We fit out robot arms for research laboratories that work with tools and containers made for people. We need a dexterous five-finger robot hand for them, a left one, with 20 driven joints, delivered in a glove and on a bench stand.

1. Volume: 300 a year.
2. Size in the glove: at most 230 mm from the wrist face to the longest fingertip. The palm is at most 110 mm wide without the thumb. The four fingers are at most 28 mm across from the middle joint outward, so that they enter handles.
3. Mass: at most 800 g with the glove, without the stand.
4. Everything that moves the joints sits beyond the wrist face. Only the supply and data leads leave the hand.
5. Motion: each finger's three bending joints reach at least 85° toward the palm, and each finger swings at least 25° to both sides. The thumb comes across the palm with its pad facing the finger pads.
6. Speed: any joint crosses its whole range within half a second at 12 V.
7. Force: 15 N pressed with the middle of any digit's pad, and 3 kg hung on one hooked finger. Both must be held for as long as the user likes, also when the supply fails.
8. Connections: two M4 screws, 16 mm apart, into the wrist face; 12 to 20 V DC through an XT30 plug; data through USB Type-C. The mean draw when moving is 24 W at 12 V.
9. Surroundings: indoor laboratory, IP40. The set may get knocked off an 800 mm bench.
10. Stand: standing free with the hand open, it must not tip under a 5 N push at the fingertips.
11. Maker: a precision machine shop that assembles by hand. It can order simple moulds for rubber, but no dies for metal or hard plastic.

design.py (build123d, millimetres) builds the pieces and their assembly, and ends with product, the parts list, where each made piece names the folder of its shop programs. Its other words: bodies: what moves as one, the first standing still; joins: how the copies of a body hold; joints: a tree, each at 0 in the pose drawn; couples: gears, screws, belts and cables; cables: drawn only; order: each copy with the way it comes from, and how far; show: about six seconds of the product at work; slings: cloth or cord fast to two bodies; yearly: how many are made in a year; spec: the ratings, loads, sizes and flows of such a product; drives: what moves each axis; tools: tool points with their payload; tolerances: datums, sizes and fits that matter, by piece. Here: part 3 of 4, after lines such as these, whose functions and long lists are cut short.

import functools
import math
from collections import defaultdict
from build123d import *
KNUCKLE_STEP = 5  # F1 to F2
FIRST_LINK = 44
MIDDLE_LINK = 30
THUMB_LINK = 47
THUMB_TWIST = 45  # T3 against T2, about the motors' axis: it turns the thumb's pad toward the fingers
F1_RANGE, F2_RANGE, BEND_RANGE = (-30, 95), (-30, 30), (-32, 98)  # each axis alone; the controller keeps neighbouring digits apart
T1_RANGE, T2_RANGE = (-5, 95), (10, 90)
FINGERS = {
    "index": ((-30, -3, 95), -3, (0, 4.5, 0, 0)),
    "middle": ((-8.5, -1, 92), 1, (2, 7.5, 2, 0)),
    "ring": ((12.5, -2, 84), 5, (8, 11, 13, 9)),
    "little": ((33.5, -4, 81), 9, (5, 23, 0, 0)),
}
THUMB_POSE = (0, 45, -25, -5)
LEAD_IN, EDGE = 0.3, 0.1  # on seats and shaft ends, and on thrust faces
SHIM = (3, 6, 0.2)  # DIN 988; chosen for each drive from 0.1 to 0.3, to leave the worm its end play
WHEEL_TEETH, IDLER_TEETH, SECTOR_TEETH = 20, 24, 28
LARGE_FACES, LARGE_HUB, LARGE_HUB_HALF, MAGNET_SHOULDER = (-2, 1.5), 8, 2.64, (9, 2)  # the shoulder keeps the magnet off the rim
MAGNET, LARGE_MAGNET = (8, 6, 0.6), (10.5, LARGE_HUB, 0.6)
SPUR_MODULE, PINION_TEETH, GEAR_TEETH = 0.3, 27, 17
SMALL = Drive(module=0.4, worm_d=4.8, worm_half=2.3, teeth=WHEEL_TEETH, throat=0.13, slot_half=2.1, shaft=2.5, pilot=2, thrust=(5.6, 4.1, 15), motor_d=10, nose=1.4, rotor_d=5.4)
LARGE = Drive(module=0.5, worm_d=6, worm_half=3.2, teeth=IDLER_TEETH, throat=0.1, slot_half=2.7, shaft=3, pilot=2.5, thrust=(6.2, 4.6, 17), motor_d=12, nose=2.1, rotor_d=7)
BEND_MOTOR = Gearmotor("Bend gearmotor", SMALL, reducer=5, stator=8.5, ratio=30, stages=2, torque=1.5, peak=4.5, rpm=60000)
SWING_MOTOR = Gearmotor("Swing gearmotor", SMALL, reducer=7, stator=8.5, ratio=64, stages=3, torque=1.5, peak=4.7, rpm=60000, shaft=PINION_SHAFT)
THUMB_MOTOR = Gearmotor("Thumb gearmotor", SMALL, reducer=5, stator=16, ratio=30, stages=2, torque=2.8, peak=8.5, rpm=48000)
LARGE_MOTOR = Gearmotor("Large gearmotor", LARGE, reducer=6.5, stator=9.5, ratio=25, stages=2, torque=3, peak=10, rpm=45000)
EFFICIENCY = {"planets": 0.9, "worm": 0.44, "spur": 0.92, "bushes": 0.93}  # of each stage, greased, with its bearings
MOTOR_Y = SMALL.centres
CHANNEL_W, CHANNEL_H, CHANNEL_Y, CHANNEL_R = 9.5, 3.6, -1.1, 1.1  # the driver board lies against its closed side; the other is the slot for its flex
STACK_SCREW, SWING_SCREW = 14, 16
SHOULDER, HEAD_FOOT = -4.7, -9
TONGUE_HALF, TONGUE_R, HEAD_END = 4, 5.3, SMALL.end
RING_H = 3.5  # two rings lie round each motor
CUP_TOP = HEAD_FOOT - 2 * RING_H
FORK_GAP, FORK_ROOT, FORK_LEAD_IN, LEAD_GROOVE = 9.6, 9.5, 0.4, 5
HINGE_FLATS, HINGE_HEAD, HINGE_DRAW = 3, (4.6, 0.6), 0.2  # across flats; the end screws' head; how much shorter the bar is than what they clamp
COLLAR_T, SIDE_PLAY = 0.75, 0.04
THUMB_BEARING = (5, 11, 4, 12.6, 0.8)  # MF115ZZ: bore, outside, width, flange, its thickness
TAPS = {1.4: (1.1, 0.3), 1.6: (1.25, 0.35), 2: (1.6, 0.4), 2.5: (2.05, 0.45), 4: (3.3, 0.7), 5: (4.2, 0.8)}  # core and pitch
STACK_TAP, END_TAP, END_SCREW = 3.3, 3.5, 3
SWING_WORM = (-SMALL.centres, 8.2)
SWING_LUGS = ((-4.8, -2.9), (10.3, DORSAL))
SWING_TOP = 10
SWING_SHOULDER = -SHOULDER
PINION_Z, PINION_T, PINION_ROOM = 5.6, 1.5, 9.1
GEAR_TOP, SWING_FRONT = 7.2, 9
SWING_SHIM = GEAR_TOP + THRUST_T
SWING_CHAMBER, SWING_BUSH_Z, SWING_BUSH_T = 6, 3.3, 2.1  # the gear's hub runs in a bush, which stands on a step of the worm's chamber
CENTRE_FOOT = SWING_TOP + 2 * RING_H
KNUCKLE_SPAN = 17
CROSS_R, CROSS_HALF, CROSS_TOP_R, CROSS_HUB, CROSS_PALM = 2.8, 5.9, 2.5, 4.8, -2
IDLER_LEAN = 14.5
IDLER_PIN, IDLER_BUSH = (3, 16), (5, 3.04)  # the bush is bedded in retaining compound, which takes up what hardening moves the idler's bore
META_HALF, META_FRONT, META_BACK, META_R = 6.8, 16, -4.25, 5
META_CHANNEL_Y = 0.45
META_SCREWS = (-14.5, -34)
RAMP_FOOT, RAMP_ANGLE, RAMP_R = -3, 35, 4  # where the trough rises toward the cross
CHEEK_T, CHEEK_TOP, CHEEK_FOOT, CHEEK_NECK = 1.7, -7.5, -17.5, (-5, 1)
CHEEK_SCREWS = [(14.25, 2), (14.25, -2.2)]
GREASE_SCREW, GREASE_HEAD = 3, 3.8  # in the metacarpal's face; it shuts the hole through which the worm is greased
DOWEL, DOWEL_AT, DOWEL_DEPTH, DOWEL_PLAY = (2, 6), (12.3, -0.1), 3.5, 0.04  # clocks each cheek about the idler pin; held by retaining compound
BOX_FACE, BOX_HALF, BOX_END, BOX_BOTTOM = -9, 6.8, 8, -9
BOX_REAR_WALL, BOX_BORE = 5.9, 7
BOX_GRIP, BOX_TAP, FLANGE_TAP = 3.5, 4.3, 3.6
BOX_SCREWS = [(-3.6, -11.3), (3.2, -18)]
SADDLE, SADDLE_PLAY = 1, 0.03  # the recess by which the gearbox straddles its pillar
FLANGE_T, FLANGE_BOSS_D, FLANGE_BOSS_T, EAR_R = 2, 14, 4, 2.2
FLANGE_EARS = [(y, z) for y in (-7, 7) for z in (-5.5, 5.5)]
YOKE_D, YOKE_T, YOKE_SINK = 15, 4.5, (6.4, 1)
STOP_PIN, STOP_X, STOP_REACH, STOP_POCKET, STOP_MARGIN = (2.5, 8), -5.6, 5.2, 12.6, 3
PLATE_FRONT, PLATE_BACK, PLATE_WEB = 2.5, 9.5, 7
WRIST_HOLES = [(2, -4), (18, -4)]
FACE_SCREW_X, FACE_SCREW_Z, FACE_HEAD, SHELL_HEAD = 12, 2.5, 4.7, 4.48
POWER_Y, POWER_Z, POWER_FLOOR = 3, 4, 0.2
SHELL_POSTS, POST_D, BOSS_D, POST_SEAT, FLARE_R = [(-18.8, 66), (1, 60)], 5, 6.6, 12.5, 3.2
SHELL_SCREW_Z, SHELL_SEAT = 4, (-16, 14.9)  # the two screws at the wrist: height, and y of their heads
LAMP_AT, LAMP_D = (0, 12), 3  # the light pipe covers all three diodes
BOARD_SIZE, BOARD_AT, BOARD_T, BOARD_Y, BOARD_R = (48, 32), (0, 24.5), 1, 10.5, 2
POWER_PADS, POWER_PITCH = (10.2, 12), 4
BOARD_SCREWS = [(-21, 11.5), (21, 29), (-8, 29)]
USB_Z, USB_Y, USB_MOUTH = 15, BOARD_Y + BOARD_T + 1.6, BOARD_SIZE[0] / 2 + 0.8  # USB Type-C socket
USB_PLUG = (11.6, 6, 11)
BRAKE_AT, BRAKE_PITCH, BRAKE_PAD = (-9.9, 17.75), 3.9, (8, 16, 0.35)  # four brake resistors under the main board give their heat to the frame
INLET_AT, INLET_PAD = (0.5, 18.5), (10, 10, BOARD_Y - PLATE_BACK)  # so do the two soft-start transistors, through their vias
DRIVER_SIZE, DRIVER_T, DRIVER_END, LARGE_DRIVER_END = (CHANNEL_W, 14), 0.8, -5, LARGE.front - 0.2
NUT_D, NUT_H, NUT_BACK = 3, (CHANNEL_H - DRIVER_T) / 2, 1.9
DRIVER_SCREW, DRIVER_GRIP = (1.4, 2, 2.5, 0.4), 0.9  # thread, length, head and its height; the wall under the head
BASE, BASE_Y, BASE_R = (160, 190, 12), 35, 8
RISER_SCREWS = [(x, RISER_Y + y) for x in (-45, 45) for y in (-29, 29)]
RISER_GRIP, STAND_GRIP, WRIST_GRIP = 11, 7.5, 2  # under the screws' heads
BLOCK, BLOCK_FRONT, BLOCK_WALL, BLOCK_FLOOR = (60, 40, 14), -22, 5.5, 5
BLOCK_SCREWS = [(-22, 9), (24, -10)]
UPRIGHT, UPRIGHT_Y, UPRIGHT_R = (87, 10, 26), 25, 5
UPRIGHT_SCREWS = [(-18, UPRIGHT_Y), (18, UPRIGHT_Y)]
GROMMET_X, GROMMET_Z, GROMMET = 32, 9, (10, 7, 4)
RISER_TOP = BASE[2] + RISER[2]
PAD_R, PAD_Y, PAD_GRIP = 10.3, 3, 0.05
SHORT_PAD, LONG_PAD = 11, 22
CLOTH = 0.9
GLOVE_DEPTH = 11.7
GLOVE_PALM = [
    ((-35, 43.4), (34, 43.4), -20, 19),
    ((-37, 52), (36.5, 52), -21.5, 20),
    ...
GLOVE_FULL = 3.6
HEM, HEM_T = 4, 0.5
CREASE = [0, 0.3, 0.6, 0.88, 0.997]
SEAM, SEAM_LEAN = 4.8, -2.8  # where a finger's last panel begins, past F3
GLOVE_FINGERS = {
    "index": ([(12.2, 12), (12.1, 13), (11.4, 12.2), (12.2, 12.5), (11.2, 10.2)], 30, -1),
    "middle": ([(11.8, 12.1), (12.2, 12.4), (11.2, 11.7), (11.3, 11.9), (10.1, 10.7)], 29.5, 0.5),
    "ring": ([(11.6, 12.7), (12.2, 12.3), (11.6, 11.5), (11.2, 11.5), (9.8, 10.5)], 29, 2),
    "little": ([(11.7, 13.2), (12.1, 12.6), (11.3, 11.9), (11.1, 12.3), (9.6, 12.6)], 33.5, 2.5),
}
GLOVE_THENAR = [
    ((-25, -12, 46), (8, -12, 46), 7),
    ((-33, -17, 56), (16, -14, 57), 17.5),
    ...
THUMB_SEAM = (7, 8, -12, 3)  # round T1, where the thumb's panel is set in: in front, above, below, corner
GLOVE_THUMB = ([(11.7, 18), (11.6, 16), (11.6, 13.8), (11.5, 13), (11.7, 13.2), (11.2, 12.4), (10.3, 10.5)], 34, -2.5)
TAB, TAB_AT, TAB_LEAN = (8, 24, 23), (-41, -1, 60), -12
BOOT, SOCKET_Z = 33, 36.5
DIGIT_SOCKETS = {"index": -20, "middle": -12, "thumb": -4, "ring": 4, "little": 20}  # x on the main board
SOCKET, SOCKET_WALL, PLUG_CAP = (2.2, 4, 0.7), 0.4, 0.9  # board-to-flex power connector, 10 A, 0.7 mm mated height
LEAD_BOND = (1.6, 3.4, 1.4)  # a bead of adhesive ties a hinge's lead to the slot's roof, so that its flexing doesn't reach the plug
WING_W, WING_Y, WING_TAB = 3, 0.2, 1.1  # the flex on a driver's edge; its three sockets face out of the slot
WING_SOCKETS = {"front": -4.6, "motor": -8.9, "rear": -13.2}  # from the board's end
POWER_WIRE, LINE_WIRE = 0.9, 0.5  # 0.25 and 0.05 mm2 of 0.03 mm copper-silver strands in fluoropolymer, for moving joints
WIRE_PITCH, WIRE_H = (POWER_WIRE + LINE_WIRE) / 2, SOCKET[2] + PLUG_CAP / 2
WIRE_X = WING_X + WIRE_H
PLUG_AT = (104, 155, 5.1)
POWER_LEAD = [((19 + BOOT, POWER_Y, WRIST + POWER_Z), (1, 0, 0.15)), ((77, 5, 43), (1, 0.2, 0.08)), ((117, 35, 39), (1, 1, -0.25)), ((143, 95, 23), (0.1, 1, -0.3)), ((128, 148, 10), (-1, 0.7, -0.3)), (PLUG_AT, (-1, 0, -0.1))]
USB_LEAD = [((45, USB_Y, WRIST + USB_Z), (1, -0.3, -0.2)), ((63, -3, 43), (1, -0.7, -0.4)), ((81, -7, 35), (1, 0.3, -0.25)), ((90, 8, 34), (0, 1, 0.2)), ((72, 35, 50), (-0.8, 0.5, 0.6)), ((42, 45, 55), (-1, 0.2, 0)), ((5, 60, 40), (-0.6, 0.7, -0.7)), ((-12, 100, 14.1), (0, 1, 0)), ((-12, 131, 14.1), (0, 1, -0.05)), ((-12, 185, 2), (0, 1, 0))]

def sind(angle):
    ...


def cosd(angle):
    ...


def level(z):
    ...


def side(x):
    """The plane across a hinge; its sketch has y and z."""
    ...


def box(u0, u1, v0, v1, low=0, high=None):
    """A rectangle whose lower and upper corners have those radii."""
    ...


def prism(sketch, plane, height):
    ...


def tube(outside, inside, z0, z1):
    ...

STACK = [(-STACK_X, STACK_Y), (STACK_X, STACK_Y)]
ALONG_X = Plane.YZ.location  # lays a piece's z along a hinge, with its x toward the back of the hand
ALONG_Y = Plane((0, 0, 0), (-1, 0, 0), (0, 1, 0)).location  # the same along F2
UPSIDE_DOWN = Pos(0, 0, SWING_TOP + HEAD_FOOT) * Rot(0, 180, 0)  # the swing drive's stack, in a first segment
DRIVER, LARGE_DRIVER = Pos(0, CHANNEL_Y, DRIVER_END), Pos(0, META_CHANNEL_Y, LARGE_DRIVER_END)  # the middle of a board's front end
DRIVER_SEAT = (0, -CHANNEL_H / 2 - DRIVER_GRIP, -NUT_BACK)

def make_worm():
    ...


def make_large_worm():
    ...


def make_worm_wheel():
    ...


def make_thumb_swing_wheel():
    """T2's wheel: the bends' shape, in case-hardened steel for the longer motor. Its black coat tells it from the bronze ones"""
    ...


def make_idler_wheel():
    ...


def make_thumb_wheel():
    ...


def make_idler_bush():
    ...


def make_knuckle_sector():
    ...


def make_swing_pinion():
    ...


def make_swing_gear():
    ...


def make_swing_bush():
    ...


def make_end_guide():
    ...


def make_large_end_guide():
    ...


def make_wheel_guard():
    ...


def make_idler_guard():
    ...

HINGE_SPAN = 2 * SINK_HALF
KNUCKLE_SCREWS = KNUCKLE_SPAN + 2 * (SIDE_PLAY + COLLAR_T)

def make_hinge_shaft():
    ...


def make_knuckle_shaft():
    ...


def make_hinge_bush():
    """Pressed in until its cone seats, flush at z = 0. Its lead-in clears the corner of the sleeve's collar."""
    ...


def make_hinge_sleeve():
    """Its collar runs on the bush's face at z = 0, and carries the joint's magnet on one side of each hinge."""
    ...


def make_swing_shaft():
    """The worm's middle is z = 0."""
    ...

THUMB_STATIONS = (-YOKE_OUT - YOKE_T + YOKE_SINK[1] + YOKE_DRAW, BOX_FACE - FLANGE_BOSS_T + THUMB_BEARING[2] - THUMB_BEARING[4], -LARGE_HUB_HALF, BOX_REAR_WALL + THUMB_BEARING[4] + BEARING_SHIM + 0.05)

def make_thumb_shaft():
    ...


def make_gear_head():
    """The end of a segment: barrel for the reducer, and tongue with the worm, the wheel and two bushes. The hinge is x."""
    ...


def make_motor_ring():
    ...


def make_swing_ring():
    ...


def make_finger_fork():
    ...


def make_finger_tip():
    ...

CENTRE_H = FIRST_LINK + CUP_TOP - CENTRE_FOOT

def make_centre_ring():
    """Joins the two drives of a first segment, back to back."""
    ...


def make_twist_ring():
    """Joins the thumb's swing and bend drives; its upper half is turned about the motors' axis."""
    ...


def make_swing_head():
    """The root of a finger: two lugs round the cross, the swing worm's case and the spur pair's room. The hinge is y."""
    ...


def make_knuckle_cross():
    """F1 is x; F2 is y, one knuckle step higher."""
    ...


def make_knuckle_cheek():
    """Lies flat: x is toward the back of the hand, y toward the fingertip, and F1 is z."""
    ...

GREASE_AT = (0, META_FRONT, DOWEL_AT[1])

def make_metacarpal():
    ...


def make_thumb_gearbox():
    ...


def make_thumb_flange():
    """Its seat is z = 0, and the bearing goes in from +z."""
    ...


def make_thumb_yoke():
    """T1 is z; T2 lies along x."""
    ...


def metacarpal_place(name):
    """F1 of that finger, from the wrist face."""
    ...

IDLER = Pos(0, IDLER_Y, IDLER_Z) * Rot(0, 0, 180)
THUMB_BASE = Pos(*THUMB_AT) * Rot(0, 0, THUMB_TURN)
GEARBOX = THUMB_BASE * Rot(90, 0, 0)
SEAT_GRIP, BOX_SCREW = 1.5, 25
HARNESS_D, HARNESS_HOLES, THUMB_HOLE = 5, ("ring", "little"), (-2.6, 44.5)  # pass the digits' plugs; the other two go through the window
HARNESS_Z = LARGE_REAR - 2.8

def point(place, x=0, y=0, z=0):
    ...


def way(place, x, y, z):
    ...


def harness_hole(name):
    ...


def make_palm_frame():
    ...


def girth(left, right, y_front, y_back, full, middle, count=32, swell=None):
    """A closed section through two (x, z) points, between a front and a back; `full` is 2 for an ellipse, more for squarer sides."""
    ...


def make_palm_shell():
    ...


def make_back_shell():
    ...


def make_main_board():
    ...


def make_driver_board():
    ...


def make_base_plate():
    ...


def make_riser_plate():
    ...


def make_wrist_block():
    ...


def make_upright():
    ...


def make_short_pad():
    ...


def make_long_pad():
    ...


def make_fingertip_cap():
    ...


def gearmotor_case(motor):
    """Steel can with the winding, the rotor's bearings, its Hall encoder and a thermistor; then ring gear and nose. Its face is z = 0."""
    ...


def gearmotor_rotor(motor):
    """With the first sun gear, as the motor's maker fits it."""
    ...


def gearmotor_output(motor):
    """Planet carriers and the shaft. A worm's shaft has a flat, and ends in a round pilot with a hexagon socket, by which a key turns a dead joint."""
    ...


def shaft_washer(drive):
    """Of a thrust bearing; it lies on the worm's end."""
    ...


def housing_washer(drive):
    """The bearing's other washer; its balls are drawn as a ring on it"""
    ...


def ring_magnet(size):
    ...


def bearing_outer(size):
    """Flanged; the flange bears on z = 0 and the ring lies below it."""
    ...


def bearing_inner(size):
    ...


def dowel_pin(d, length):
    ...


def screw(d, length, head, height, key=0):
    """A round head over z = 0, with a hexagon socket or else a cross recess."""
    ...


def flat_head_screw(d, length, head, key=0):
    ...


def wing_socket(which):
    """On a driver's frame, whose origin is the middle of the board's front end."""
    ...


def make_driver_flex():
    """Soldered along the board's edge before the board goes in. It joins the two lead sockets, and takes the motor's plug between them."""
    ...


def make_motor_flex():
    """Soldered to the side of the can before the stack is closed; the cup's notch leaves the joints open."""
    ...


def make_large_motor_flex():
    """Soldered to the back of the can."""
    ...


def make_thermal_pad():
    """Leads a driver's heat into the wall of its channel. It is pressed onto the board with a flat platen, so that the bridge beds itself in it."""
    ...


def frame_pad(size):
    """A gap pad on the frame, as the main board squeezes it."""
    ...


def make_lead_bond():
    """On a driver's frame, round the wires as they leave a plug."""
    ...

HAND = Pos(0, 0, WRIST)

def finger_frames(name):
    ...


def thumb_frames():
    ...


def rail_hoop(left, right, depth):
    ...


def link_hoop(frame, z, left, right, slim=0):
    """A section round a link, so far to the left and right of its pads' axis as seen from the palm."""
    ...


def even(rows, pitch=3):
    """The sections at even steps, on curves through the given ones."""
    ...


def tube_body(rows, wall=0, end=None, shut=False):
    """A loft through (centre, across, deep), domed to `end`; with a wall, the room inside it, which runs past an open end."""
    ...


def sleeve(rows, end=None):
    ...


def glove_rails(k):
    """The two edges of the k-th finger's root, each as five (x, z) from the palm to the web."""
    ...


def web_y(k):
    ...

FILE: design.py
def root_body(k, wall=0):
    """A finger's share of the palm's section, passing into the finger's round one; its flat sides lie against its neighbours'."""
    (p0, _), (p1, _), palm_front, palm_back = GLOVE_PALM[-1]
    rails, wires = glove_rails(k), []
    for j, crease in enumerate(CREASE):
        t, (a, b) = j / 4, (Vector(rail[j][0], 0, rail[j][1]) for rail in rails)
        middle, span, free = (a + b) / 2, (b - a) / 2, (k == 0, k == 3)
        ends = [hand * (1 - (wall if edge or j == 4 else -wall / 3) / span.length) for hand, edge in zip((-1, 1), free)]  # the room opens into the neighbours' below the web
        fore, back = [], []
        for step in range(13):
            u = -cosd(15 * step)
            v = abs(u) * ends[u > 0]
            w = u if free[u > 0] or j == 4 else v
            foot = rails[0][0][0] + (rails[1][0][0] - rails[0][0][0]) * (w + 1) / 2
            palm = (1 - min(abs(2 * foot - p0 - p1) / (p1 - p0), 0.9999) ** GLOVE_FULL) ** (1 / GLOVE_FULL)
            finger = math.sqrt(max(1 - (u * CREASE[-1] if free[u > 0] or j == 4 else v * crease / (1 - wall / span.length)) ** 2, 0.005))
            half = (1 - t) * ((palm_back - palm_front) / 2 - wall) * palm + t * (GLOVE_DEPTH - wall) * finger
            own = web_y(k) + (web_y(k + (1 if u > 0 else -1)) - web_y(k)) * u * u / 2 * (j < 4)
            at = middle + span * v + Vector(0, (1 - t) * (palm_front + palm_back) / 2 + t * own, wall / 3 * ((j == 4) - (j == 0)))
            fore.append(at - Vector(0, half, 0))
            back.insert(0, at + Vector(0, half, 0))
        wires.append(Wire([Edge.make_spline(fore), Edge.make_line(fore[-1], back[0]), Edge.make_spline(back), Edge.make_line(back[-1], fore[0])]))
    return Solid.make_loft(wires)


def glove_root(k):
    return root_body(k) - root_body(k, CLOTH)


def digit_hoops(name):
    """The sections from the web outward, the third at the seam, and the point of the tip."""
    *_, before, middle, tip = thumb_frames() if name == "thumb" else finger_frames(name)
    halves, reach, lean = GLOVE_THUMB if name == "thumb" else GLOVE_FINGERS[name]
    stations = [(middle, -3.5, 0), (middle, SEAM, 0), (tip, 0, 0.3), (tip, 12, -0.2), (tip, 21, -1.6)]
    if name == "thumb":
        rows, stations = [], [(before, -12, 1), (before, -7.5, 1.2), (middle, SEAM, 0.8), (middle, 18, 0.2), *stations[2:]]
    else:
        k = list(FINGERS).index(name)
        rows = [rail_hoop(*((rail[-1][0], web_y(k), rail[-1][1]) for rail in glove_rails(k)), GLOVE_DEPTH)]
    rows += [link_hoop(frame, z, *half, slim) for (frame, z, slim), half in zip(stations, halves)]
    return rows, point(tip, 0, PAD_Y, reach) + rows[-1][1].normalized() * lean


def glove_middle(name):
    return sleeve(digit_hoops(name)[0][:3])


def glove_tip(name):
    rows, end = digit_hoops(name)
    return sleeve(rows[2:], end)


@functools.cache
def glove_palm_body(wall):
    rows, last = [], len(GLOVE_PALM) - 1
    for k, ((x0, z0), (x1, z1), y0, y1) in enumerate(GLOVE_PALM):
        past = 0.3 * bool(wall) * ((k == last) - (k == 0))
        rows.append(girth((x0 + wall, z0 + past), (x1 - wall, z1 + past), y0 + wall, y1 - wall, (GLOVE_FULL, GLOVE_FULL), (y0 + y1) / 2))
    return Solid.make_loft(rows)


@functools.cache
def thenar(wall):
    return tube_body(even([*(rail_hoop(*row) for row in GLOVE_THENAR), digit_hoops("thumb")[0][0]], 8), wall, shut=True)


def glove_hem():
    """The band that is sewn round the cuff."""
    ((x0, z), (x1, _), y0, y1), ((u0, top), (u1, _), v0, v1) = GLOVE_PALM[:2]
    rows = []
    for rise in (EDGE, HEM):
        part = rise / (top - z)
        left, right, fore, back = (a + (b - a) * part + hand * HEM_T for a, b, hand in ((x0, u0, -1), (x1, u1, 1), (y0, v0, -1), (y1, v1, 1)))
        rows.append(girth((left, z + rise), (right, z + rise), fore, back, (GLOVE_FULL, GLOVE_FULL), (fore + back) / 2))
    return Solid.make_loft(rows)


def usb_place():
    return HAND * Plane((USB_MOUTH, USB_Y, USB_Z), (0, 0, 1), (1, 0, 0)).location


def thumb_side():
    """All that lies on the thumb's side of its seam."""
    (fore, above, below, corner), far = THUMB_SEAM, 100
    with BuildSketch() as sketch:
        Polygon((far, above), (far, far), (-far, far), (-far, below), (-fore, below), (-fore, above), align=None)
        fillet([v for v in sketch.vertices() if abs(v.X + fore) < 0.01], corner)
    return HAND * THUMB_BASE * prism(sketch.sketch, side(-far), 2 * far)


def make_glove_thumb_root():
    return max(((thenar(0) - thenar(CLOTH) - glove_palm_body(0)) & thumb_side()).solids(), key=lambda solid: solid.volume)


def make_glove_palm():
    with BuildPart() as part:
        add([glove_palm_body(0), thenar(0) - thumb_side(), glove_hem()])
        add([glove_palm_body(CLOTH), thenar(CLOTH)], mode=Mode.SUBTRACT)
        add(usb_place() * prism(box(-12, USB_PLUG[0] / 2 + 0.3, -USB_PLUG[1] / 2 - 0.3, USB_PLUG[1] / 2 + 0.3, 2), level(-5), 20), mode=Mode.SUBTRACT)
    return part.part


def make_glove_tab():
    with BuildPart() as part:
        with Locations(Pos(*TAB_AT) * Rot(0, TAB_LEAN, 0)):
            Box(*TAB)
        fillet(part.edges(), 2.5)
        add([glove_palm_body(0), thenar(0)], mode=Mode.SUBTRACT)
    return part.part


# ================================================================ Layout: every copy's place and body, the joints, and the order of work
places, bodies = defaultdict(list), defaultdict(list, palm=[])
joins, joints, couples, drives, slings, cables, tools = [], [], [], [], [], [], []
UP, DOWN, FORE, AFT, LEFT, RIGHT = (0, 0, 1), (0, 0, -1), (0, -1, 0), (0, 1, 0), (-1, 0, 0), (1, 0, 0)
AMBER = "#c47a1e plastic"
sockets, driver_frames, pads = {}, {}, []


def put(piece, place, body):
    places[piece].append(place)
    bodies[body].append(f"{piece}-{len(places[piece])}")
    return bodies[body][-1]


def facing(frame, at, outward):
    return frame * Plane(at, z_dir=outward).location


def step(copies, frame=None, source=None, travel=25):
    copies = [copies] if isinstance(copies, str) else list(copies)
    return {"put": copies, **({"from": list(way(frame, *source)), "travel": travel} if source else {})}


def group(name, steps, frame=None, source=None, travel=25):
    return [{"group": name, "steps": steps}, step("@" + name, frame, source, travel)]


def hinge(name, on, moves, frame, axis, limits=None, stands=0):
    joints.append({"name": name, "type": "hinge", "on": on, "moves": moves, "at": list(frame.position), "axis": list(way(frame, *axis)), **({"range": [v - stands for v in limits]} if limits else {})})


def cable(d, finish, *points):
    """points: (body, frame, place, direction)"""
    cables.append({"d": d, "finish": finish, "through": [[body, list(point(frame, *at)), list(way(frame, *toward).normalized())] for body, frame, at, toward in points]})


def lead(start, end, *between):
    """Supply, serial line and return from socket to socket, with a plug at each end. Gives the plugs' steps.
    between: (body, frame, place, direction, the way in which the wires lie side by side)"""
    ends, outlet, steps, across = (sockets[start], sockets[end]), (0, SOCKET[1] / 2, WIRE_H), [], []
    points = [(*ends[0][:2], outlet, AFT, RIGHT), *between, (*ends[1][:2], outlet, FORE, RIGHT)]
    for _, frame, _, toward, beside in points:
        along = way(frame, *toward).normalized()
        aside = along.cross(way(frame, *beside)).cross(along).normalized() * WIRE_PITCH
        across.append(-aside if across and aside.dot(across[-1]) < 0 else aside)
    for k, d in ((-1, POWER_WIRE), (0, LINE_WIRE), (1, POWER_WIRE)):
        cable(d, AMBER, *((body, Pos(aside * k) * frame, at, toward) for (body, frame, at, toward, _), aside in zip(points, across)))
    for body, place, socket in ends:
        joins.append([plug := put("Digit plug", place, body), socket, "press"])
        steps.append(step(plug, place, UP, 6))
    return steps


def gearmotor(motor, joint, host, face, spin, turning, housing, gearing, stages):
    """Behind the frame `face`, whose z points out along the shaft; `gearing` is the ratio from there to the joint, through those stages. Gives its three copies."""
    spinning, ratio = f"{joint} rotor", motor.ratio * gearing
    case, rotor, output = put(f"{motor.name} case", face, host), put(f"{motor.name} rotor", face, spinning), put(f"{motor.name} output", face * Rot(0, 0, spin), turning)
    hinge(spinning, host, spinning, face, UP)
    couples.append({"follows": spinning, "drive": turning, "ratio": motor.ratio, "between": [rotor, output], "unit": True})
    joins.append([case, housing, "glue"])
    gain = ratio / 1000 * math.prod(EFFICIENCY[stage] for stage in ["planets"] * motor.stages + stages)
    drives.append({"joint": joint, "by": [case, rotor], "rated": round(motor.torque * gain, 2), "peak": round(motor.peak * gain, 2), "speed": math.floor(6 * motor.rpm / ratio)})
    return [case, rotor, output]


def sized(drive, piece):
    return f"Large {piece.lower()}" if drive is LARGE else piece


def thrust_bearing(drive, place, host, turning):
    """From the worm's end outward along z of `place`. Gives its two copies."""
    return [put(sized(drive, f"Thrust bearing {washer} washer"), place, body) for washer, body in (("shaft", turning), ("housing", host))]


def worm_stage(drive, joint, host, head, housing, wheel_copy, wheel_joint, angle, sense, end=1):
    """Worm, end guide and far bearing in the frame `head`; these lie toward `end` along z. The wheel stands at `angle` about its x, and turns by `sense` for each degree of wheel_joint."""
    axis, spin, turning = head * Pos(0, drive.centres, 0), -90 - drive.teeth * angle, f"{joint} worm"
    worm_copy = put(sized(drive, "Worm"), axis * Rot(0, 0, spin), turning)  # greased with molybdenum sulphide, as are all teeth, guides and bushes
    far = axis * Rot(90 - 90 * end, 0, 0)
    guide, rings = put(sized(drive, "End guide"), far * Pos(0, 0, drive.seat), host), thrust_bearing(drive, far * Pos(0, 0, drive.worm_half), host, turning)
    joins.append([guide, housing, "glue"])
    hinge(turning, host, turning, axis, UP)
    couples.append({"follows": turning, "drive": wheel_joint, "ratio": -drive.teeth * sense, "between": [worm_copy, wheel_copy]})
    return axis, spin, turning, worm_copy, [step(guide, far, DOWN, 30), step(rings, far, DOWN, 30)]


def inline_drive(motor, joint, host, head, housing, wheel_copy, wheel_joint, angle, gearing, stages):
    """A worm straight on its gearmotor's shaft, threaded on with shim and bearing before it goes in. Gives the steps, and the gearmotor's case."""
    drive = motor.drive
    axis, spin, turning, worm_copy, far_end = worm_stage(drive, joint, host, head, housing, wheel_copy, wheel_joint, angle, 1)
    unit = gearmotor(motor, joint, host, axis * Pos(0, 0, drive.front), spin, turning, housing, gearing, stages)
    shim, near = put("Worm shim", axis * Pos(0, 0, -drive.seat - SHIM[2]), host), thrust_bearing(drive, axis * Rot(180, 0, 0) * Pos(0, 0, drive.worm_half), host, turning)
    return [*far_end, *group(f"{joint} gearmotor", [step(unit), *(step(copy, head, UP, 12) for copy in (shim, near, worm_copy))], head, DOWN, 30)], unit[0]


def driver(joint, frame, host, skin, flex="Motor flex"):
    """Gives the steps that slide a driver board into its slot, screw it down on its nut and pad, and plug in the motor's flex, which lies on `skin`."""
    place = frame * Plane((0, -DRIVER_T / 2, -DRIVER_SIZE[1] / 2), LEFT, AFT).location
    board, heat_pad, wing, tail = put("Driver board", place, host), put("Thermal pad", place, host), put("Driver flex", frame, host), put(flex, frame, host)
    nut, fixing = put("Driver nut", facing(frame, (0, -DRIVER_T / 2, -NUT_BACK), FORE), host), put("Driver screw, thread lock", facing(frame, DRIVER_SEAT, FORE), host)
    joins.extend([[heat_pad, board, "glue"], [nut, board, "solder"], [wing, board, "solder"], [tail, wing, "press"], [tail, skin, "glue"]])
    sockets.update({f"{joint} {which}": (host, frame * wing_socket(which), wing) for which in ("front", "rear")})
    driver_frames[joint] = (host, frame)
    aside = [step(board), step(nut, place, DOWN, 5), step(wing, frame, (1, -1, 0), 5), step(heat_pad, place, DOWN, 5)]
    return [*group(f"{joint} driver", aside, frame, RIGHT, 15), step(fixing, frame, FORE, 12), step(tail, frame, RIGHT, 8)]


def lead_bond(joint, which, housing):
    """Gives the step that ties the lead of that socket to the housing."""
    (host, frame), hand = driver_frames[joint], 1 if which == "front" else -1
    bead = put("Lead bond", frame * Pos(0, 0, WING_SOCKETS[which] + hand * (SOCKET[1] + LEAD_BOND[2] + 2 * EDGE) / 2), host)
    joins.append([bead, housing, "glue"])
    return {"put": [bead], "in_place": "poured"}


def wheel_with_magnet(piece, place, body):
    copies = put(piece, place, body), put("Large joint encoder magnet", place * Pos(0, 0, MAGNET_SHOULDER[1]), body)
    joins.append([copies[1], copies[0], "glue"])
    return copies[0], [step(copies[0]), step(copies[1], place, UP, 8)]


def bearing(frame, at, outward, housing):
    place = facing(frame, at, outward)
    rings = [put("Thumb bearing outer ring", place, "palm"), put("Thumb bearing inner ring", place, "thumb yoke")]
    joins.append([rings[0], housing, "press"])
    return step(rings, frame, outward, 8)


def journal(axis, hand, half, housing, fixed, turning, sensed=False):
    """One side of a hinge along z of `axis`; the bush's face is `half` from its origin. Gives the bush's step, and those of the sleeve."""
    place = axis * Rot(90 - 90 * hand, 0, 0) * Pos(0, 0, half)
    bush, loose = put("Hinge bush", place, fixed), [put("Hinge sleeve", place * Pos(0, 0, SIDE_PLAY), turning)]
    joins.append([bush, housing, "press"])
    if sensed:
        loose.append(put("Joint encoder magnet", place * Pos(0, 0, COLLAR_T - MAGNET[2]), turning))
        joins.append([*loose[::-1], "glue"])
    return step(bush, place, UP, 8), [step(copy, place, UP, 8) for copy in loose]


def pinned(piece, span, axis, body, hubs, screws=("Shaft screw, thread lock", "Bright shaft screw, thread lock")):
    """A hexagon bar along z of `axis`, and its two end screws. A short length of the same bar keeps sleeves and wheel in line until the shaft pushes it out."""
    shaft = put(piece, axis * Rot(0, 0, -90), body)
    joins.extend([shaft, hub, "glue"] for hub in hubs)
    ends = [axis * Rot(90 - 90 * hand, 0, 0) * Pos(0, 0, span / 2) for hand in (-1, 1)]
    return [step(shaft, axis, DOWN, span + 3), *(step(put(name, place, body), place, UP, 6) for name, place in zip(screws, ends))]


def stack_screws(piece, head, z, host):
    return step([put(piece, head * Pos(x, y, z), host) for x, y in STACK], head, UP, 25)


def rings_and_driver(piece, joint, head, host, case):
    """Gives the steps of the two rings, `piece` first, and those of the driver, which goes in once the stack is screwed together."""
    rings = [put(piece, head * Pos(0, 0, HEAD_FOOT - RING_H), host), put("Motor ring", head * Pos(0, 0, CUP_TOP), host)]
    joins.extend([case, ring, "glue"] for ring in rings)
    return [step(ring, head, DOWN) for ring in rings], driver(joint, head * DRIVER, host, rings[1])


def segment_end(joint, host, other, head, angle, fork, motor=BEND_MOTOR, wheel="Worm wheel"):
    """A gear head with its drive on `host`; the wheel and the fork belong to `other`. Gives the steps before and after the stack is closed, and those of the hinge pin."""
    housing, axis = put("Gear head", head, host), head * Rot(angle, 0, 0) * ALONG_X
    wheel_copy = put(wheel, axis, other)
    steps, case = inline_drive(motor, joint, host, head, housing, wheel_copy, joint, angle, WHEEL_TEETH, ["worm", "bushes"])
    bushes, sleeves = zip(*(journal(axis, hand, TONGUE_HALF, housing, host, other, hand < 0) for hand in (-1, 1)))
    cover = put("Wheel guard", head * Rot(63, 0, 0) * ALONG_X * Rot(0, 0, 90), host)
    joins.append([cover, housing, "glue"])
    rings, board = rings_and_driver("Motor ring", joint, head, host, case)
    before = [step(housing), *bushes, *steps, *rings]
    after = [stack_screws("Stack screw, thread lock", head, SHOULDER, host), *board, step(wheel_copy, head, FORE, 14), step(cover, head, (0, -0.8, 0.6), 10), *sleeves[0], *sleeves[1]]
    return before, after, pinned("Hinge shaft", HINGE_SPAN, axis, other, (wheel_copy, fork))


def last(piece):
    return f"{piece}-{len(places[piece])}"


def padded(piece, frame, z, host, grips):
    """Stretched open and rolled on once the leads are plugged in."""
    pads.append(put(piece, frame * Pos(0, 0, z), host))
    joins.append([pads[-1], grips, "press"])


WIRE_Y = CHANNEL_Y + WING_Y


def arch(body, head):
    """A lead's way from a gear head's slot to the end of its hinge: it crosses on the axis, where bending neither pulls nor folds it."""
    return [(body, head, (7.7, WIRE_Y, -4.75), (0.7, 0, 0.7), AFT), (body, head, (9.2, 0, -1), (0, 0.15, 1), AFT)]


def outer_links(digit, names, first_head, middle, tip, angles):
    """Middle segment and tip. Gives the steps of the first segment's bend drive, and those that hinge the rest to it."""
    first_body, middle_body, tip_body_name = (f"{digit} {link}" for link in ("first", "middle", "tip"))
    hinge(names[0], first_body, middle_body, middle, RIGHT, BEND_RANGE, angles[0])
    hinge(names[1], middle_body, tip_body_name, tip, RIGHT, BEND_RANGE, angles[1])
    fork, end, cap = put("Finger fork", middle, middle_body), put("Finger tip", tip, tip_body_name), put("Fingertip cap", tip, tip_body_name)
    before, after, pin = segment_end(names[1], middle_body, tip_body_name, middle * Pos(0, 0, MIDDLE_LINK), angles[1], end)
    segment = [*before, step(fork, middle, DOWN), *after, step(end, tip, UP), *pin, step(cap, tip, UP, 40)]
    joins.append([cap, end, "glue"])  # Fingertip cap: bonded with neutral-curing silicone adhesive (DOWSIL 3145), over a silane primer (DOWSIL 1200 OS) on the degreased Finger tip
    padded("Short pad", middle, FORK_ROOT + 0.3, middle_body, last("Motor ring"))
    tools.append({"on": cap, "at": list(point(tip, 0, PAD_Y - 8, 19)), "payload_kg": 1.5})
    before, after, pin = segment_end(names[0], first_body, middle_body, first_head, angles[0], fork)
    plugs = lead(f"{names[0]} front", f"{names[1]} rear", *arch(first_body, first_head), (middle_body, middle, (7.9, WIRE_Y, 4.8), (-0.55, 0, 0.85), AFT))
    bonds = [lead_bond(names[0], "front", last("Gear head")), lead_bond(names[1], "rear", fork)]
    return before, after, [*group(f"{digit} middle segment", segment, middle, UP), *pin, *plugs, *bonds]


def swing_drive(name, first, angle):
    """F2: the motor stands on its head, and a spur pair carries its turn aside to the worm. Gives the steps of the stack, its housing, and the wheel's copy."""
    joint, host, cross = f"{name} F2", f"{name} first", f"{name} cross"
    head = first * Pos(0, SWING_WORM[1], 0) * Rot(0, 0, 90)
    housing, wheel_copy = put("Swing head", first, host), put("Worm wheel", head * Rot(-angle, 0, 0) * ALONG_X, cross)
    axis, spin, turning, worm_copy, far_end = worm_stage(SMALL, joint, host, head, housing, wheel_copy, joint, -angle, -1, end=-1)
    bush, shim = put("Swing bush", axis * Pos(0, 0, SWING_BUSH_Z), host), put("Worm shim", axis * Pos(0, 0, SWING_SHIM), host)
    near = thrust_bearing(SMALL, axis * Pos(0, 0, GEAR_TOP), host, turning)
    shaft, gear = put("Swing shaft", axis * Rot(0, 0, spin), turning), put("Swing gear", axis * Rot(0, 0, spin) * Pos(0, 0, PINION_Z), turning)
    line = math.degrees(math.atan2(MOTOR_Y - SWING_WORM[1], -SWING_WORM[0]))
    phase = line + 180 + 180 / PINION_TEETH - (spin + 90 - line) * GEAR_TEETH / PINION_TEETH
    motor_axis, driving = first * Pos(0, MOTOR_Y, 0) * Rot(0, 0, phase), f"{joint} pinion"
    pinion, face = put("Swing pinion", motor_axis * Pos(0, 0, PINION_Z), driving), motor_axis * Pos(0, 0, SWING_FRONT) * Rot(180, 0, 0)
    hinge(driving, host, driving, face, UP)
    couples.append({"follows": driving, "drive": turning, "ratio": GEAR_TEETH / PINION_TEETH, "between": [pinion, gear]})
    unit = gearmotor(SWING_MOTOR, joint, host, face, 0, driving, housing, WHEEL_TEETH * GEAR_TEETH / PINION_TEETH, ["spur", "worm", "bushes"])
    joins.extend([[pinion, unit[2], "glue"], [bush, housing, "glue"]])
    upside_down = first * UPSIDE_DOWN
    stack = [*far_end, *group(f"{joint} worm shaft", [step(shaft), *(step(copy, first, DOWN, 15) for copy in (gear, bush, worm_copy))], first, UP)]
    centre = put("Centre ring", first * Pos(0, 0, CENTRE_FOOT), host)
    rings, board = rings_and_driver("Swing ring", joint, upside_down, host, unit[0])
    stack += [*(step(copy, first, UP) for copy in (pinion, near, shim, unit)), *rings, step(centre, first, UP)]
    stack += [stack_screws("Swing screw, thread lock", upside_down, SWING_TOP + HEAD_FOOT - SWING_SHOULDER, host), *board]
    return stack, housing, wheel_copy


def large_drive(joint, head, housing, wheel_copy, wheel_joint, angle, gearing, stages):
    steps, _ = inline_drive(LARGE_MOTOR, joint, "palm", head, housing, wheel_copy, wheel_joint, angle, gearing, stages)
    return [step(housing), *steps, *driver(joint, head * LARGE_DRIVER, "palm", housing, "Large motor flex")]


POCKET_Y = META_CHANNEL_Y + WING_Y


def harness(digit):
    """From the main board's socket, through the frame, to a digit's first driver. Gives the steps of its two plugs."""
    behind, over_board = PLATE_BACK - 0.7, BOARD_Y + BOARD_T + WIRE_H
    if digit == "thumb":
        (x, z), head = THUMB_HOLE, HAND * GEARBOX
        return lead(digit, "thumb T1 front", ("palm", HAND, (x, behind, z), FORE, RIGHT), ("palm", HAND, (x, PLATE_FRONT - 1, z), FORE, RIGHT),
                    ("palm", HAND, (-1.6, -3.6, 41.2), (-0.1, -0.55, -0.83), RIGHT), ("palm", head, (WIRE_X + 3, POCKET_Y, -6.8), LEFT, AFT))
    head, (x, z) = HAND * metacarpal_place(digit) * IDLER, harness_hole(digit)
    turn = [("palm", head, (WIRE_X, POCKET_Y - 3.5, HARNESS_Z), AFT, UP)]
    if digit == "index":  # its slot faces the shell, so the lead passes behind the motor
        x, z = -20.5, z - 0.5
        turn = [("palm", head, at, toward, beside) for at, toward, beside in (((-7.6, -3, HARNESS_Z - 0.5), AFT, UP), ((-4, POCKET_Y, HARNESS_Z), RIGHT, UP), ((WIRE_X - 3, POCKET_Y, HARNESS_Z + 0.4), RIGHT, AFT))]
    rise = [("palm", HAND, (x, over_board - 0.3, z - 3.6), UP, RIGHT)] * (digit not in HARNESS_HOLES)
    return lead(digit, f"{digit} F1 rear", *rise, ("palm", HAND, (x, behind, z), FORE, RIGHT), *turn)


def finger(name):
    """Gives the steps that build the finger aside and screw it to the palm frame, and the one that plugs it into the main board."""
    (meta, cross, first, middle, tip), (f1, f2, f3, f4) = finger_frames(name), FINGERS[name][2]
    cross_body, first_body, idler_body = f"{name} cross", f"{name} first", f"{name} idler"
    hinge(f"{name} F1", "palm", cross_body, cross, RIGHT, F1_RANGE, f1)
    hinge(f"{name} F2", cross_body, first_body, first, AFT, F2_RANGE, f2)

    # metacarpal: a sector tooth points to the back at F1 = 0, and the idler's tooth gap faces the sector's tooth
    head, gearing = meta * IDLER, SECTOR_TEETH / IDLER_TEETH
    angle = 90 - IDLER_LEAN + 180 / IDLER_TEETH + (f1 + 90 - IDLER_LEAN) * gearing
    housing, sector, axis = put("Metacarpal", head, "palm"), put("Knuckle sector", cross * ALONG_X, cross_body), head * Rot(angle, 0, 0) * ALONG_X
    (idler, idler_steps), bush = wheel_with_magnet("Idler wheel", axis, idler_body), put("Idler bush", axis, idler_body)
    hinge(idler_body, "palm", idler_body, head, RIGHT)
    couples.append({"follows": idler_body, "drive": f"{name} F1", "ratio": gearing, "between": [idler, sector]})
    base = large_drive(f"{name} F1", head, housing, idler, idler_body, angle, SECTOR_TEETH, ["worm", "spur", "bushes"])
    pin, cover = put("Idler pin", head * ALONG_X * Pos(0, 0, -IDLER_PIN[1] / 2), "palm"), put("Idler guard", head * Rot(54, 0, 0) * ALONG_X * Rot(0, 0, 180), "palm")
    joins.extend([[bush, idler, "glue"], [pin, housing, "press"], [cover, housing, "glue"]])
    base += [*group(f"{name} idler wheel", [idler_steps[0], step(bush, axis, DOWN, 8), idler_steps[1]], head, FORE, 16), step(pin, head, RIGHT), step(cover, head, FORE, 10)]
    base += [step(put("Grease screw", facing(head, GREASE_AT, AFT), "palm"), head, AFT, 6)]

    # first segment, and the cross in its root
    swing, block = cross * Pos(0, sum((SWING_LUGS[0][0], SWING_LUGS[1][1])) / 2, KNUCKLE_STEP) * ALONG_Y, put("Knuckle cross", cross, cross_body)
    stack, root, wheel_copy = swing_drive(name, first, f2)
    bushes, sleeves = zip(*(journal(swing, hand, KNUCKLE_SPAN / 2, root, first_body, cross_body, hand < 0) for hand in (-1, 1)))
    before, after, rest = outer_links(name, (f"{name} F3", f"{name} F4"), first * Pos(0, 0, FIRST_LINK), middle, tip, (f3, f4))
    padded("Long pad", first, FIRST_LINK - FORK_ROOT - LONG_PAD, first_body, last("Centre ring"))
    over = (CENTRE_FOOT + CENTRE_H / 2, 1.5)
    crossing = lead(f"{name} F2 rear", f"{name} F3 rear", *((first_body, first, (hand * (WIRE_X - 2.9), WIRE_Y, over[0] - hand * over[1]), RIGHT, AFT) for hand in (-1, 1)))
    stack = [step(root), *bushes, *stack, *group(f"{name} bend drive", before, first, UP, 30), *after, *crossing, *rest]
    stack += [step(wheel_copy, first, RIGHT, 15), step(block, cross, DOWN, 15), *sleeves[0], *sleeves[1], *pinned("Knuckle shaft", KNUCKLE_SCREWS, swing, cross_body, (wheel_copy, block)), step(sector, cross, DOWN, 15)]

    # the two cheeks join both
    steps = [*base, *group(f"{name} segments", stack, meta, (0, -sind(IDLER_LEAN), cosd(IDLER_LEAN)), 25)]
    for hand in (-1, 1):
        cheek, outside = put("Knuckle cheek", meta * Pos(hand * (META_HALF + CHEEK_T / 2) - CHEEK_T / 2, 0, 0) * ALONG_X, "palm"), hand * (META_HALF + CHEEK_T)
        screws = [put("Cheek screw, thread lock", facing(head, (-outside, y, z), (-hand, 0, 0)), "palm") for y, z in CHEEK_SCREWS]
        dowel = put("Cheek dowel", facing(head, (-hand * (META_HALF - DOWEL_DEPTH), *DOWEL_AT), (-hand, 0, 0)), "palm")
        joins.append([dowel, housing, "glue"])
        bush_step, sleeve_steps = journal(cross * ALONG_X, hand, KNUCKLE_SPAN / 2, cheek, "palm", cross_body)
        steps += [step(dowel, meta, (hand, 0, 0), 8), *group(f"{cheek} with its bush", [step(cheek), bush_step], meta, (hand, 0, 0), 12), step(screws, meta, (hand, 0, 0), 10), *sleeve_steps]
    steps += pinned("Knuckle shaft", KNUCKLE_SCREWS, cross * ALONG_X, cross_body, (sector, block), ["Bright shaft screw, thread lock"] * 2)
    screws = [put("Metacarpal screw", facing(head, (0, META_BACK - SEAT_GRIP, z), FORE), "palm") for z in META_SCREWS]

    # the lead slides through the trough and round the cross's foot as F1 turns; its bow behind the metacarpal takes that up, and F2's swing
    x, wrap, ramp = 5.3, CROSS_R + 1.1, (0, cosd(RAMP_ANGLE), sind(RAMP_ANGLE))
    steps += lead(f"{name} F1 front", f"{name} F2 front", ("palm", head, (WIRE_X, -1.2, -6.7), (0, -0.87, 0.5), UP), ("palm", head, (WIRE_X, -8, -5.4), (0, -0.9, 0.3), UP),
                  ("palm", head, (5.6, -11, -1), UP, (1, -1, 0)), ("palm", head, (x, -7, 2.9), AFT, RIGHT), ("palm", head, (x, -3, 3.4), ramp, RIGHT), (cross_body, cross, (-x, -wrap, 0), UP, RIGHT),
                  (first_body, first, (-5.7, -2.5, 2), (-0.1, 0.35, 1), (1, 1, 0)))
    steps += [lead_bond(f"{name} F1", "front", housing), lead_bond(f"{name} F2", "front", root)]
    at_board, at_finger = harness(name)
    return [*group(f"{name} finger", [*steps, at_finger], meta, FORE, 40), step(screws, meta, AFT, 12)], at_board

def thumb():
    """Gives the steps for the gearbox inside the palm, the one that plugs it into the main board, and those for the thumb, which goes on after the shells."""
    (yoke, first, bend, middle, tip), (t1, t2, t3, t4) = thumb_frames(), THUMB_POSE
    head, angle = HAND * GEARBOX, t1
    hinge("thumb T1", "palm", "thumb yoke", head, RIGHT, T1_RANGE, t1)
    hinge("thumb T2", "thumb yoke", "thumb first", first, RIGHT, T2_RANGE, t2)
    housing, axis, fork = put("Thumb gearbox", head, "palm"), head * Rot(angle, 0, 0) * ALONG_X, put("Thumb yoke", yoke, "thumb yoke")
    wheel_copy, wheel_steps = wheel_with_magnet("Thumb wheel", axis, "thumb yoke")
    base = large_drive("thumb T1", head, housing, wheel_copy, "thumb T1", angle, IDLER_TEETH, ["worm"])
    face = head * Plane((BOX_FACE, 0, 0), AFT, LEFT).location
    flange, shaft, stop = put("Thumb flange", face, "palm"), put("Thumb shaft", axis, "thumb yoke"), put("Stop pin", facing(axis, (STOP_REACH, 0, STOP_X), LEFT), "thumb yoke")
    joins.extend([[stop, shaft, "press"], [shaft, wheel_copy, "glue"], [shaft, fork, "glue"]])
    base += [*group("thumb wheel", wheel_steps, head, FORE, 20), *group("thumb shaft", [step(shaft), step(stop, axis, RIGHT, 10)], head, LEFT, 30), bearing(head, (BOX_REAR_WALL, 0, 0), RIGHT, housing)]
    base += [step(put("Thumb shaft screw, thread lock", axis * Pos(0, 0, THUMB_STATIONS[3] + 0.05), "thumb yoke"), head, RIGHT, 10), step(flange, head, LEFT, 15)]
    base += [step([put("Cheek screw, thread lock", face * Pos(y, z, FLANGE_T), "palm") for y, z in FLANGE_EARS], head, LEFT, 10), bearing(face, (0, 0, FLANGE_BOSS_T), UP, flange)]
    screws = [put("Gearbox screw", facing(head, (x, BOX_BOTTOM + SADDLE + BOX_GRIP - BOX_SCREW, z), FORE), "palm") for x, z in BOX_SCREWS]

    # the T2 head stands on its head
    swing, twist = first * Rot(0, 180, 0), put("Twist ring", first * Pos(0, 0, -CUP_TOP), "thumb first")
    stack, closing, pin = segment_end("thumb T2", "thumb first", "thumb yoke", swing, t2, fork, THUMB_MOTOR, "Thumb swing wheel")
    bond = lead_bond("thumb T2", "front", last("Gear head"))
    stack += [step(twist, first, UP), *closing]
    padded("Short pad", first, FORK_ROOT, "thumb first", last("Motor ring"))
    before, after, rest = outer_links("thumb", ("thumb T3", "thumb T4"), bend, middle, tip, (t3, t4))
    padded("Short pad", bend, -FORK_ROOT - SHORT_PAD, "thumb first", last("Motor ring"))
    turn, over = WIRE_X - 2.9, THUMB_LINK / 2 + 0.6
    crossing = lead("thumb T2 rear", "thumb T3 rear", ("thumb first", first, (-turn, WIRE_Y, over), RIGHT, AFT), ("thumb first", first, (2.9, -0.5, THUMB_LINK / 2), (cosd(THUMB_TWIST / 2), sind(THUMB_TWIST / 2), -0.1), AFT),
                    ("thumb first", bend, (turn, WIRE_Y, -over), RIGHT, AFT))
    stack += [*group("thumb bend drive", before, first, UP, 30), *after, *crossing, *rest]
    outside = [step(fork, yoke, UP, 12), step(put("Thumb shaft screw, thread lock", yoke * Pos(0, 0, YOKE_T - YOKE_SINK[1]), "thumb yoke"), yoke, UP, 10)]

    # round the back of the gearbox and out of the shell's window; then over the end of T1 and the end of T2, so that neither pulls it
    inside = [((WIRE_X - 3, -25.4), LEFT), ((-5.2, -24.4), LEFT), ((-8.2, -21.4), UP), ((-8.8, -14), (-0.25, 0, 1)), ((-13, -9.9), (-1, 0, 0.25)), ((-18, -9.2), (-1, 0, 0.3)), ((-22.5, -3), (-0.2, 0, 1))]
    at_gearbox, at_thumb = lead("thumb T1 rear", "thumb T2 front", *(("palm", head, (x, POCKET_Y, z), toward, AFT) for (x, z), toward in inside), ("thumb yoke", yoke, (-4.5, -0.6, 8.6), (-1, -0.35, 0), (0, 1, 1)),
                                ("thumb yoke", yoke, (-9.2, -9, 7.6), (0, -1, -0.1), UP), *((body, frame, at, -Vector(toward), beside) for body, frame, at, toward, beside in arch("thumb first", swing)[::-1]))
    at_board, at_base = harness("thumb")
    onto_pillar = {"put": ["@thumb base"], "path": [[0, 0, SADDLE + 0.2], list(way(head, 0, 0, 45))]}
    return [{"group": "thumb base", "steps": [*base, at_base, at_gearbox]}, onto_pillar, step(screws, HAND, DOWN, 30)], at_board, [*outside, *group("thumb segments", stack, first, UP, 25), *pin, at_thumb, bond]


def glove():
    copies, tab = [put("Glove palm", Location(), "palm")], put("Glove tab", Location(), "palm")
    joins.append([tab, copies[0], "sew"])
    for digit in (*FINGERS, "thumb"):
        first, middle, tip = (f"{digit} {link}" for link in ("first", "middle", "tip"))
        for panel, body, ends in (("root", first, ["palm", first]), ("middle", first, [first, middle]), ("tip", middle, [middle, tip])):
            copies.append(put(f"Glove {digit} {panel}", Location(), body))
            slings.append([copies[-1], *ends])
            joins.append([copies[-1], copies[0 if panel == "root" else -2], "sew"])
    return [{"put": copies, "in_place": "opened"}, step(tab, HAND, LEFT, 15)]


def hand_on_stand():
    frame = put("Palm frame", HAND, "palm")
    for digit, x in DIGIT_SOCKETS.items():
        place = HAND * Plane((x, BOARD_Y + BOARD_T, SOCKET_Z), LEFT, AFT).location
        sockets[digit] = ("palm", place, put("Digit socket", place, "palm"))
    gearbox, thumb_plug, thumb_steps = thumb()
    fingers, plugs = zip(*map(finger, FINGERS))
    steps = [step(frame), *(s for finger_steps in fingers for s in finger_steps), *gearbox]
    board, socket = put("Main board", HAND * Plane((BOARD_AT[0], BOARD_Y, BOARD_AT[1]), LEFT, AFT).location, "palm"), put("USB socket", usb_place(), "palm")
    boot, pipe, back = put("Power boot", facing(HAND, (19, POWER_Y, POWER_Z), RIGHT), "palm"), put("Light pipe", facing(HAND, (LAMP_AT[0], 13.2, LAMP_AT[1]), AFT), "palm"), put("Back shell", HAND, "palm")
    plug = put("USB plug", usb_place(), "palm")
    gap_pads = [put(piece, HAND * Plane((x, PLATE_BACK, z), LEFT, AFT).location, "palm") for piece, (x, z) in (("Brake pad", BRAKE_AT), ("Inlet thermal pad", INLET_AT))]
    joins.extend([[socket, board, "solder"], [boot, frame, "glue"], [pipe, back, "glue"], *([gap_pad, frame, "glue"] for gap_pad in gap_pads), [plug, socket, "press"]])
    headers = [sockets[digit][2] for digit in DIGIT_SOCKETS]
    joins.extend([header, board, "solder"] for header in headers)
    steps += [step(boot, HAND, AFT, 15), step(gap_pads, HAND, AFT, 8), *group("main board", [step(board), step([socket, *headers], HAND, AFT, 8)], HAND, AFT, 15), thumb_plug, *plugs]
    steps += [step([put("Board screw", facing(HAND, (x, BOARD_Y + BOARD_T, z), AFT), "palm") for x, z in BOARD_SCREWS], HAND, AFT, 10)]
    steps += [step(put("Palm shell", HAND, "palm"), HAND, FORE, 45), step(back, HAND, AFT, 25), step(pipe, HAND, AFT, 8)]
    steps += [step([put("Shell screw", facing(HAND, (x, POST_SEAT, z), AFT), "palm") for x, z in SHELL_POSTS], HAND, AFT, 20)]
    steps += [step(put("Wrist shell screw", facing(HAND, (0, y, SHELL_SCREW_Z), outward), "palm"), HAND, outward, 12) for y, outward in zip(SHELL_SEAT, (FORE, AFT))]
    steps += [*thumb_steps, {"put": pads, "in_place": "opened"}, *glove(), step(put("Wrist block", Pos(0, 0, RISER_TOP), "palm"), HAND, DOWN, 20)]
    steps += [step([put("Wrist screw", facing(HAND, (x, y, -WRIST_GRIP), DOWN), "palm") for x, y in WRIST_HOLES], HAND, DOWN, 12)]
    steps += [step([put("Face screw", HAND * Plane((x, BLOCK_FRONT, FACE_SCREW_Z), RIGHT, FORE).location, "palm") for x in (-FACE_SCREW_X, FACE_SCREW_X)], HAND, FORE, 16)]
    floor, upright = Location(), Pos(0, UPRIGHT_Y, RISER_TOP)
    from_below = lambda holes: step([put("Stand screw", facing(floor, (x, y, RISER_TOP - STAND_GRIP), DOWN), "palm") for x, y in holes], floor, DOWN, 35)
    stand = [step(put("Riser plate", Pos(0, 0, BASE[2]), "palm")), step(put("Upright", upright, "palm"), floor, UP), from_below(UPRIGHT_SCREWS), step(put("Base plate", floor, "palm"), floor, DOWN)]
    stand += [step([put("Riser screw", Pos(x, y, BASE[2] + RISER_GRIP), "palm") for x, y in RISER_SCREWS], floor, UP, 30)]
    stand += [step([put("Grommet", facing(upright, (x, 0, GROMMET_Z), AFT), "palm") for x in (-GROMMET_X, GROMMET_X)], floor, AFT, 20)]
    order = [*steps, *group("stand", stand, floor, (0, 0.3, -1), 40), from_below(BLOCK_SCREWS), step(plug, HAND, RIGHT, 20), step(put("Power plug", Plane(PLUG_AT, UP, LEFT).location, "palm"), HAND, UP, 20)]

    cable(8, "#2a1f2b fabric", *(("palm", floor, at, toward) for at, toward in POWER_LEAD))
    cable(8.6, "black rubber", *(("palm", floor, at, toward) for at, toward in POWER_LEAD[-2:]))  # heat-shrink over the braid's end
    cable(4, "black rubber", *(("palm", floor, at, toward) for at, toward in USB_LEAD))
    for hand, colour in ((1, "red"), (-1, "black")):
        pad_x = POWER_PADS[0] - hand * POWER_PITCH / 2
        cable(2, f"{colour} rubber", ("palm", HAND, (19 + BOOT, POWER_Y, POWER_Z + hand), LEFT), ("palm", HAND, (18, POWER_Y, POWER_Z + hand), LEFT), ("palm", HAND, (pad_x, POWER_Y + 1, 8.5), UP), ("palm", HAND, (pad_x, BOARD_Y, POWER_PADS[1]), AFT))
        x, y, z = PLUG_AT
        cable(2, f"{colour} rubber", ("palm", floor, (x - 15, y, z + 2.5 * hand), LEFT), ("palm", floor, (68, y + 1.2 * hand, 8 + 2 * hand), LEFT), ("palm", floor, (30, y + 20 + 1.2 * hand, 1), (-1, 1, 0)))
    return order


def copies(piece, shape):
    return [place * shape for place in places[piece]]


def made(folder, material, finish, **more):
    return {"folder": folder, "material": material, "finish": finish, **more}


def bought(name, material, finish, grams=None, **more):
    return {"bought": name, "material": material, "finish": finish, **({"grams": grams} if grams else {}), **more}


def male(d, length):
    return [{"male": True, "d": d, "pitch": TAPS[d][1], "from": [0, 0, 0], "to": [0, 0, -length]}]


order = hand_on_stand()

if __name__ == "__main__":
    assembly = Compound(children=[
        *copies("Base plate", make_base_plate()),  # Base plate
        *copies("Riser plate", make_riser_plate()),  # Riser plate
        *copies("Upright", make_upright()),  # Upright
        *copies("Wrist block", make_wrist_block()),  # Wrist block
        *copies("Palm frame", make_palm_frame()),  # Palm frame
        *copies("Palm shell", make_palm_shell()),  # Palm shell
        *copies("Back shell", make_back_shell()),  # Back shell
        *copies("Main board", make_main_board()),  # Main board
        *copies("Driver board", make_driver_board()),  # Driver board
        *copies("Metacarpal", make_metacarpal()),  # Metacarpal
        *copies("Knuckle cheek", make_knuckle_cheek()),  # Knuckle cheek
        *copies("Knuckle cross", make_knuckle_cross()),  # Knuckle cross
        *copies("Knuckle sector", make_knuckle_sector()),  # Knuckle sector
        *copies("Knuckle shaft", make_knuckle_shaft()),  # Knuckle shaft
        *copies("Idler wheel", make_idler_wheel()),  # Idler wheel
        *copies("Idler bush", make_idler_bush()),  # Idler bush
        *copies("Idler guard", make_idler_guard()),  # Idler guard
        *copies("Large worm", make_large_worm()),  # Large worm
        *copies("Large end guide", make_large_end_guide()),  # Large end guide
        *copies("Swing head", make_swing_head()),  # Swing head
        *copies("Swing ring", make_swing_ring()),  # Swing ring
        *copies("Swing shaft", make_swing_shaft()),  # Swing shaft
        *copies("Swing gear", make_swing_gear()),  # Swing gear
        *copies("Swing bush", make_swing_bush()),  # Swing bush
        *copies("Swing pinion", make_swing_pinion()),  # Swing pinion
        *copies("Centre ring", make_centre_ring()),  # Centre ring
        *copies("Gear head", make_gear_head()),  # Gear head
        *copies("Motor ring", make_motor_ring()),  # Motor ring
        *copies("Finger fork", make_finger_fork()),  # Finger fork
        *copies("Finger tip", make_finger_tip()),  # Finger tip
        *copies("Worm", make_worm()),  # Worm
        *copies("Worm wheel", make_worm_wheel()),  # Worm wheel
        *copies("End guide", make_end_guide()),  # End guide
        *copies("Wheel guard", make_wheel_guard()),  # Wheel guard
        *copies("Hinge shaft", make_hinge_shaft()),  # Hinge shaft
        *copies("Hinge sleeve", make_hinge_sleeve()),  # Hinge sleeve
        *copies("Hinge bush", make_hinge_bush()),  # Hinge bush
        *copies("Thumb gearbox", make_thumb_gearbox()),  # Thumb gearbox
        *copies("Thumb flange", make_thumb_flange()),  # Thumb flange
        *copies("Thumb wheel", make_thumb_wheel()),  # Thumb wheel
        *copies("Thumb swing wheel", make_thumb_swing_wheel()),  # Thumb swing wheel
        *copies("Thumb shaft", make_thumb_shaft()),  # Thumb shaft
        *copies("Thumb yoke", make_thumb_yoke()),  # Thumb yoke
        *copies("Twist ring", make_twist_ring()),  # Twist ring
        *copies("Short pad", make_short_pad()),  # Short pad
        *copies("Long pad", make_long_pad()),  # Long pad
        *copies("Fingertip cap", make_fingertip_cap()),  # Fingertip cap
        *copies("Bend gearmotor case", gearmotor_case(BEND_MOTOR)),  # Bend gearmotor case
        *copies("Bend gearmotor rotor", gearmotor_rotor(BEND_MOTOR)),  # Bend gearmotor rotor
        *copies("Bend gearmotor output", gearmotor_output(BEND_MOTOR)),  # Bend gearmotor output
        *copies("Swing gearmotor case", gearmotor_case(SWING_MOTOR)),  # Swing gearmotor case
        *copies("Swing gearmotor rotor", gearmotor_rotor(SWING_MOTOR)),  # Swing gearmotor rotor
        *copies("Swing gearmotor output", gearmotor_output(SWING_MOTOR)),  # Swing gearmotor output
        *copies("Thumb gearmotor case", gearmotor_case(THUMB_MOTOR)),  # Thumb gearmotor case
        *copies("Thumb gearmotor rotor", gearmotor_rotor(THUMB_MOTOR)),  # Thumb gearmotor rotor
        *copies("Thumb gearmotor output", gearmotor_output(THUMB_MOTOR)),  # Thumb gearmotor output
        *copies("Large gearmotor case", gearmotor_case(LARGE_MOTOR)),  # Large gearmotor case
        *copies("Large gearmotor rotor", gearmotor_rotor(LARGE_MOTOR)),  # Large gearmotor rotor
        *copies("Large gearmotor output", gearmotor_output(LARGE_MOTOR)),  # Large gearmotor output
        *copies("Thrust bearing shaft washer", shaft_washer(SMALL)),  # Thrust bearing shaft washer
        *copies("Thrust bearing housing washer", housing_washer(SMALL)),  # Thrust bearing housing washer
        *copies("Large thrust bearing shaft washer", shaft_washer(LARGE)),  # Large thrust bearing shaft washer
        *copies("Large thrust bearing housing washer", housing_washer(LARGE)),  # Large thrust bearing housing washer
        *copies("Worm shim", tube(SHIM[1], SHIM[0], 0, SHIM[2])),  # Worm shim
        *copies("Joint encoder magnet", ring_magnet(MAGNET)),  # Joint encoder magnet
        *copies("Large joint encoder magnet", ring_magnet(LARGE_MAGNET)),  # Large joint encoder magnet
        *copies("Thumb bearing outer ring", bearing_outer(THUMB_BEARING)),  # Thumb bearing outer ring
        *copies("Thumb bearing inner ring", bearing_inner(THUMB_BEARING)),  # Thumb bearing inner ring
        *copies("Thermal pad", make_thermal_pad()),  # Thermal pad
        *copies("Brake pad", frame_pad(BRAKE_PAD)),  # Brake pad
        *copies("Inlet thermal pad", frame_pad(INLET_PAD)),  # Inlet thermal pad
        *copies("Lead bond", make_lead_bond()),  # Lead bond
        *copies("Driver nut", tube(NUT_D, DRIVER_SCREW[0], 0, NUT_H)),  # Driver nut
        *copies("Driver screw, thread lock", screw(*DRIVER_SCREW)),  # Driver screw, thread lock
        *copies("Grease screw", flat_head_screw(2, GREASE_SCREW, GREASE_HEAD)),  # Grease screw
        *copies("Driver flex", make_driver_flex()),  # Driver flex
        *copies("Motor flex", make_motor_flex()),  # Motor flex
        *copies("Large motor flex", make_large_motor_flex()),  # Large motor flex
        *copies("Idler pin", dowel_pin(*IDLER_PIN)),  # Idler pin
        *copies("Stop pin", dowel_pin(*STOP_PIN)),  # Stop pin
        *copies("Cheek dowel", dowel_pin(*DOWEL)),  # Cheek dowel
        *copies("Stack screw, thread lock", screw(1.6, STACK_SCREW, 2.4, 0.6)),  # Stack screw, thread lock
        *copies("Swing screw, thread lock", screw(1.6, SWING_SCREW, 2.4, 0.6)),  # Swing screw, thread lock
        *copies("Shaft screw, thread lock", screw(1.6, END_SCREW, *HINGE_HEAD)),  # Shaft screw, thread lock
        *copies("Bright shaft screw, thread lock", screw(1.6, END_SCREW, *HINGE_HEAD)),  # Bright shaft screw, thread lock
        *copies("Thumb shaft screw, thread lock", screw(2.5, 5, 6, 0.9)),  # Thumb shaft screw, thread lock
        *copies("Cheek screw, thread lock", screw(1.6, 5, 3.2, 1.3)),  # Cheek screw, thread lock
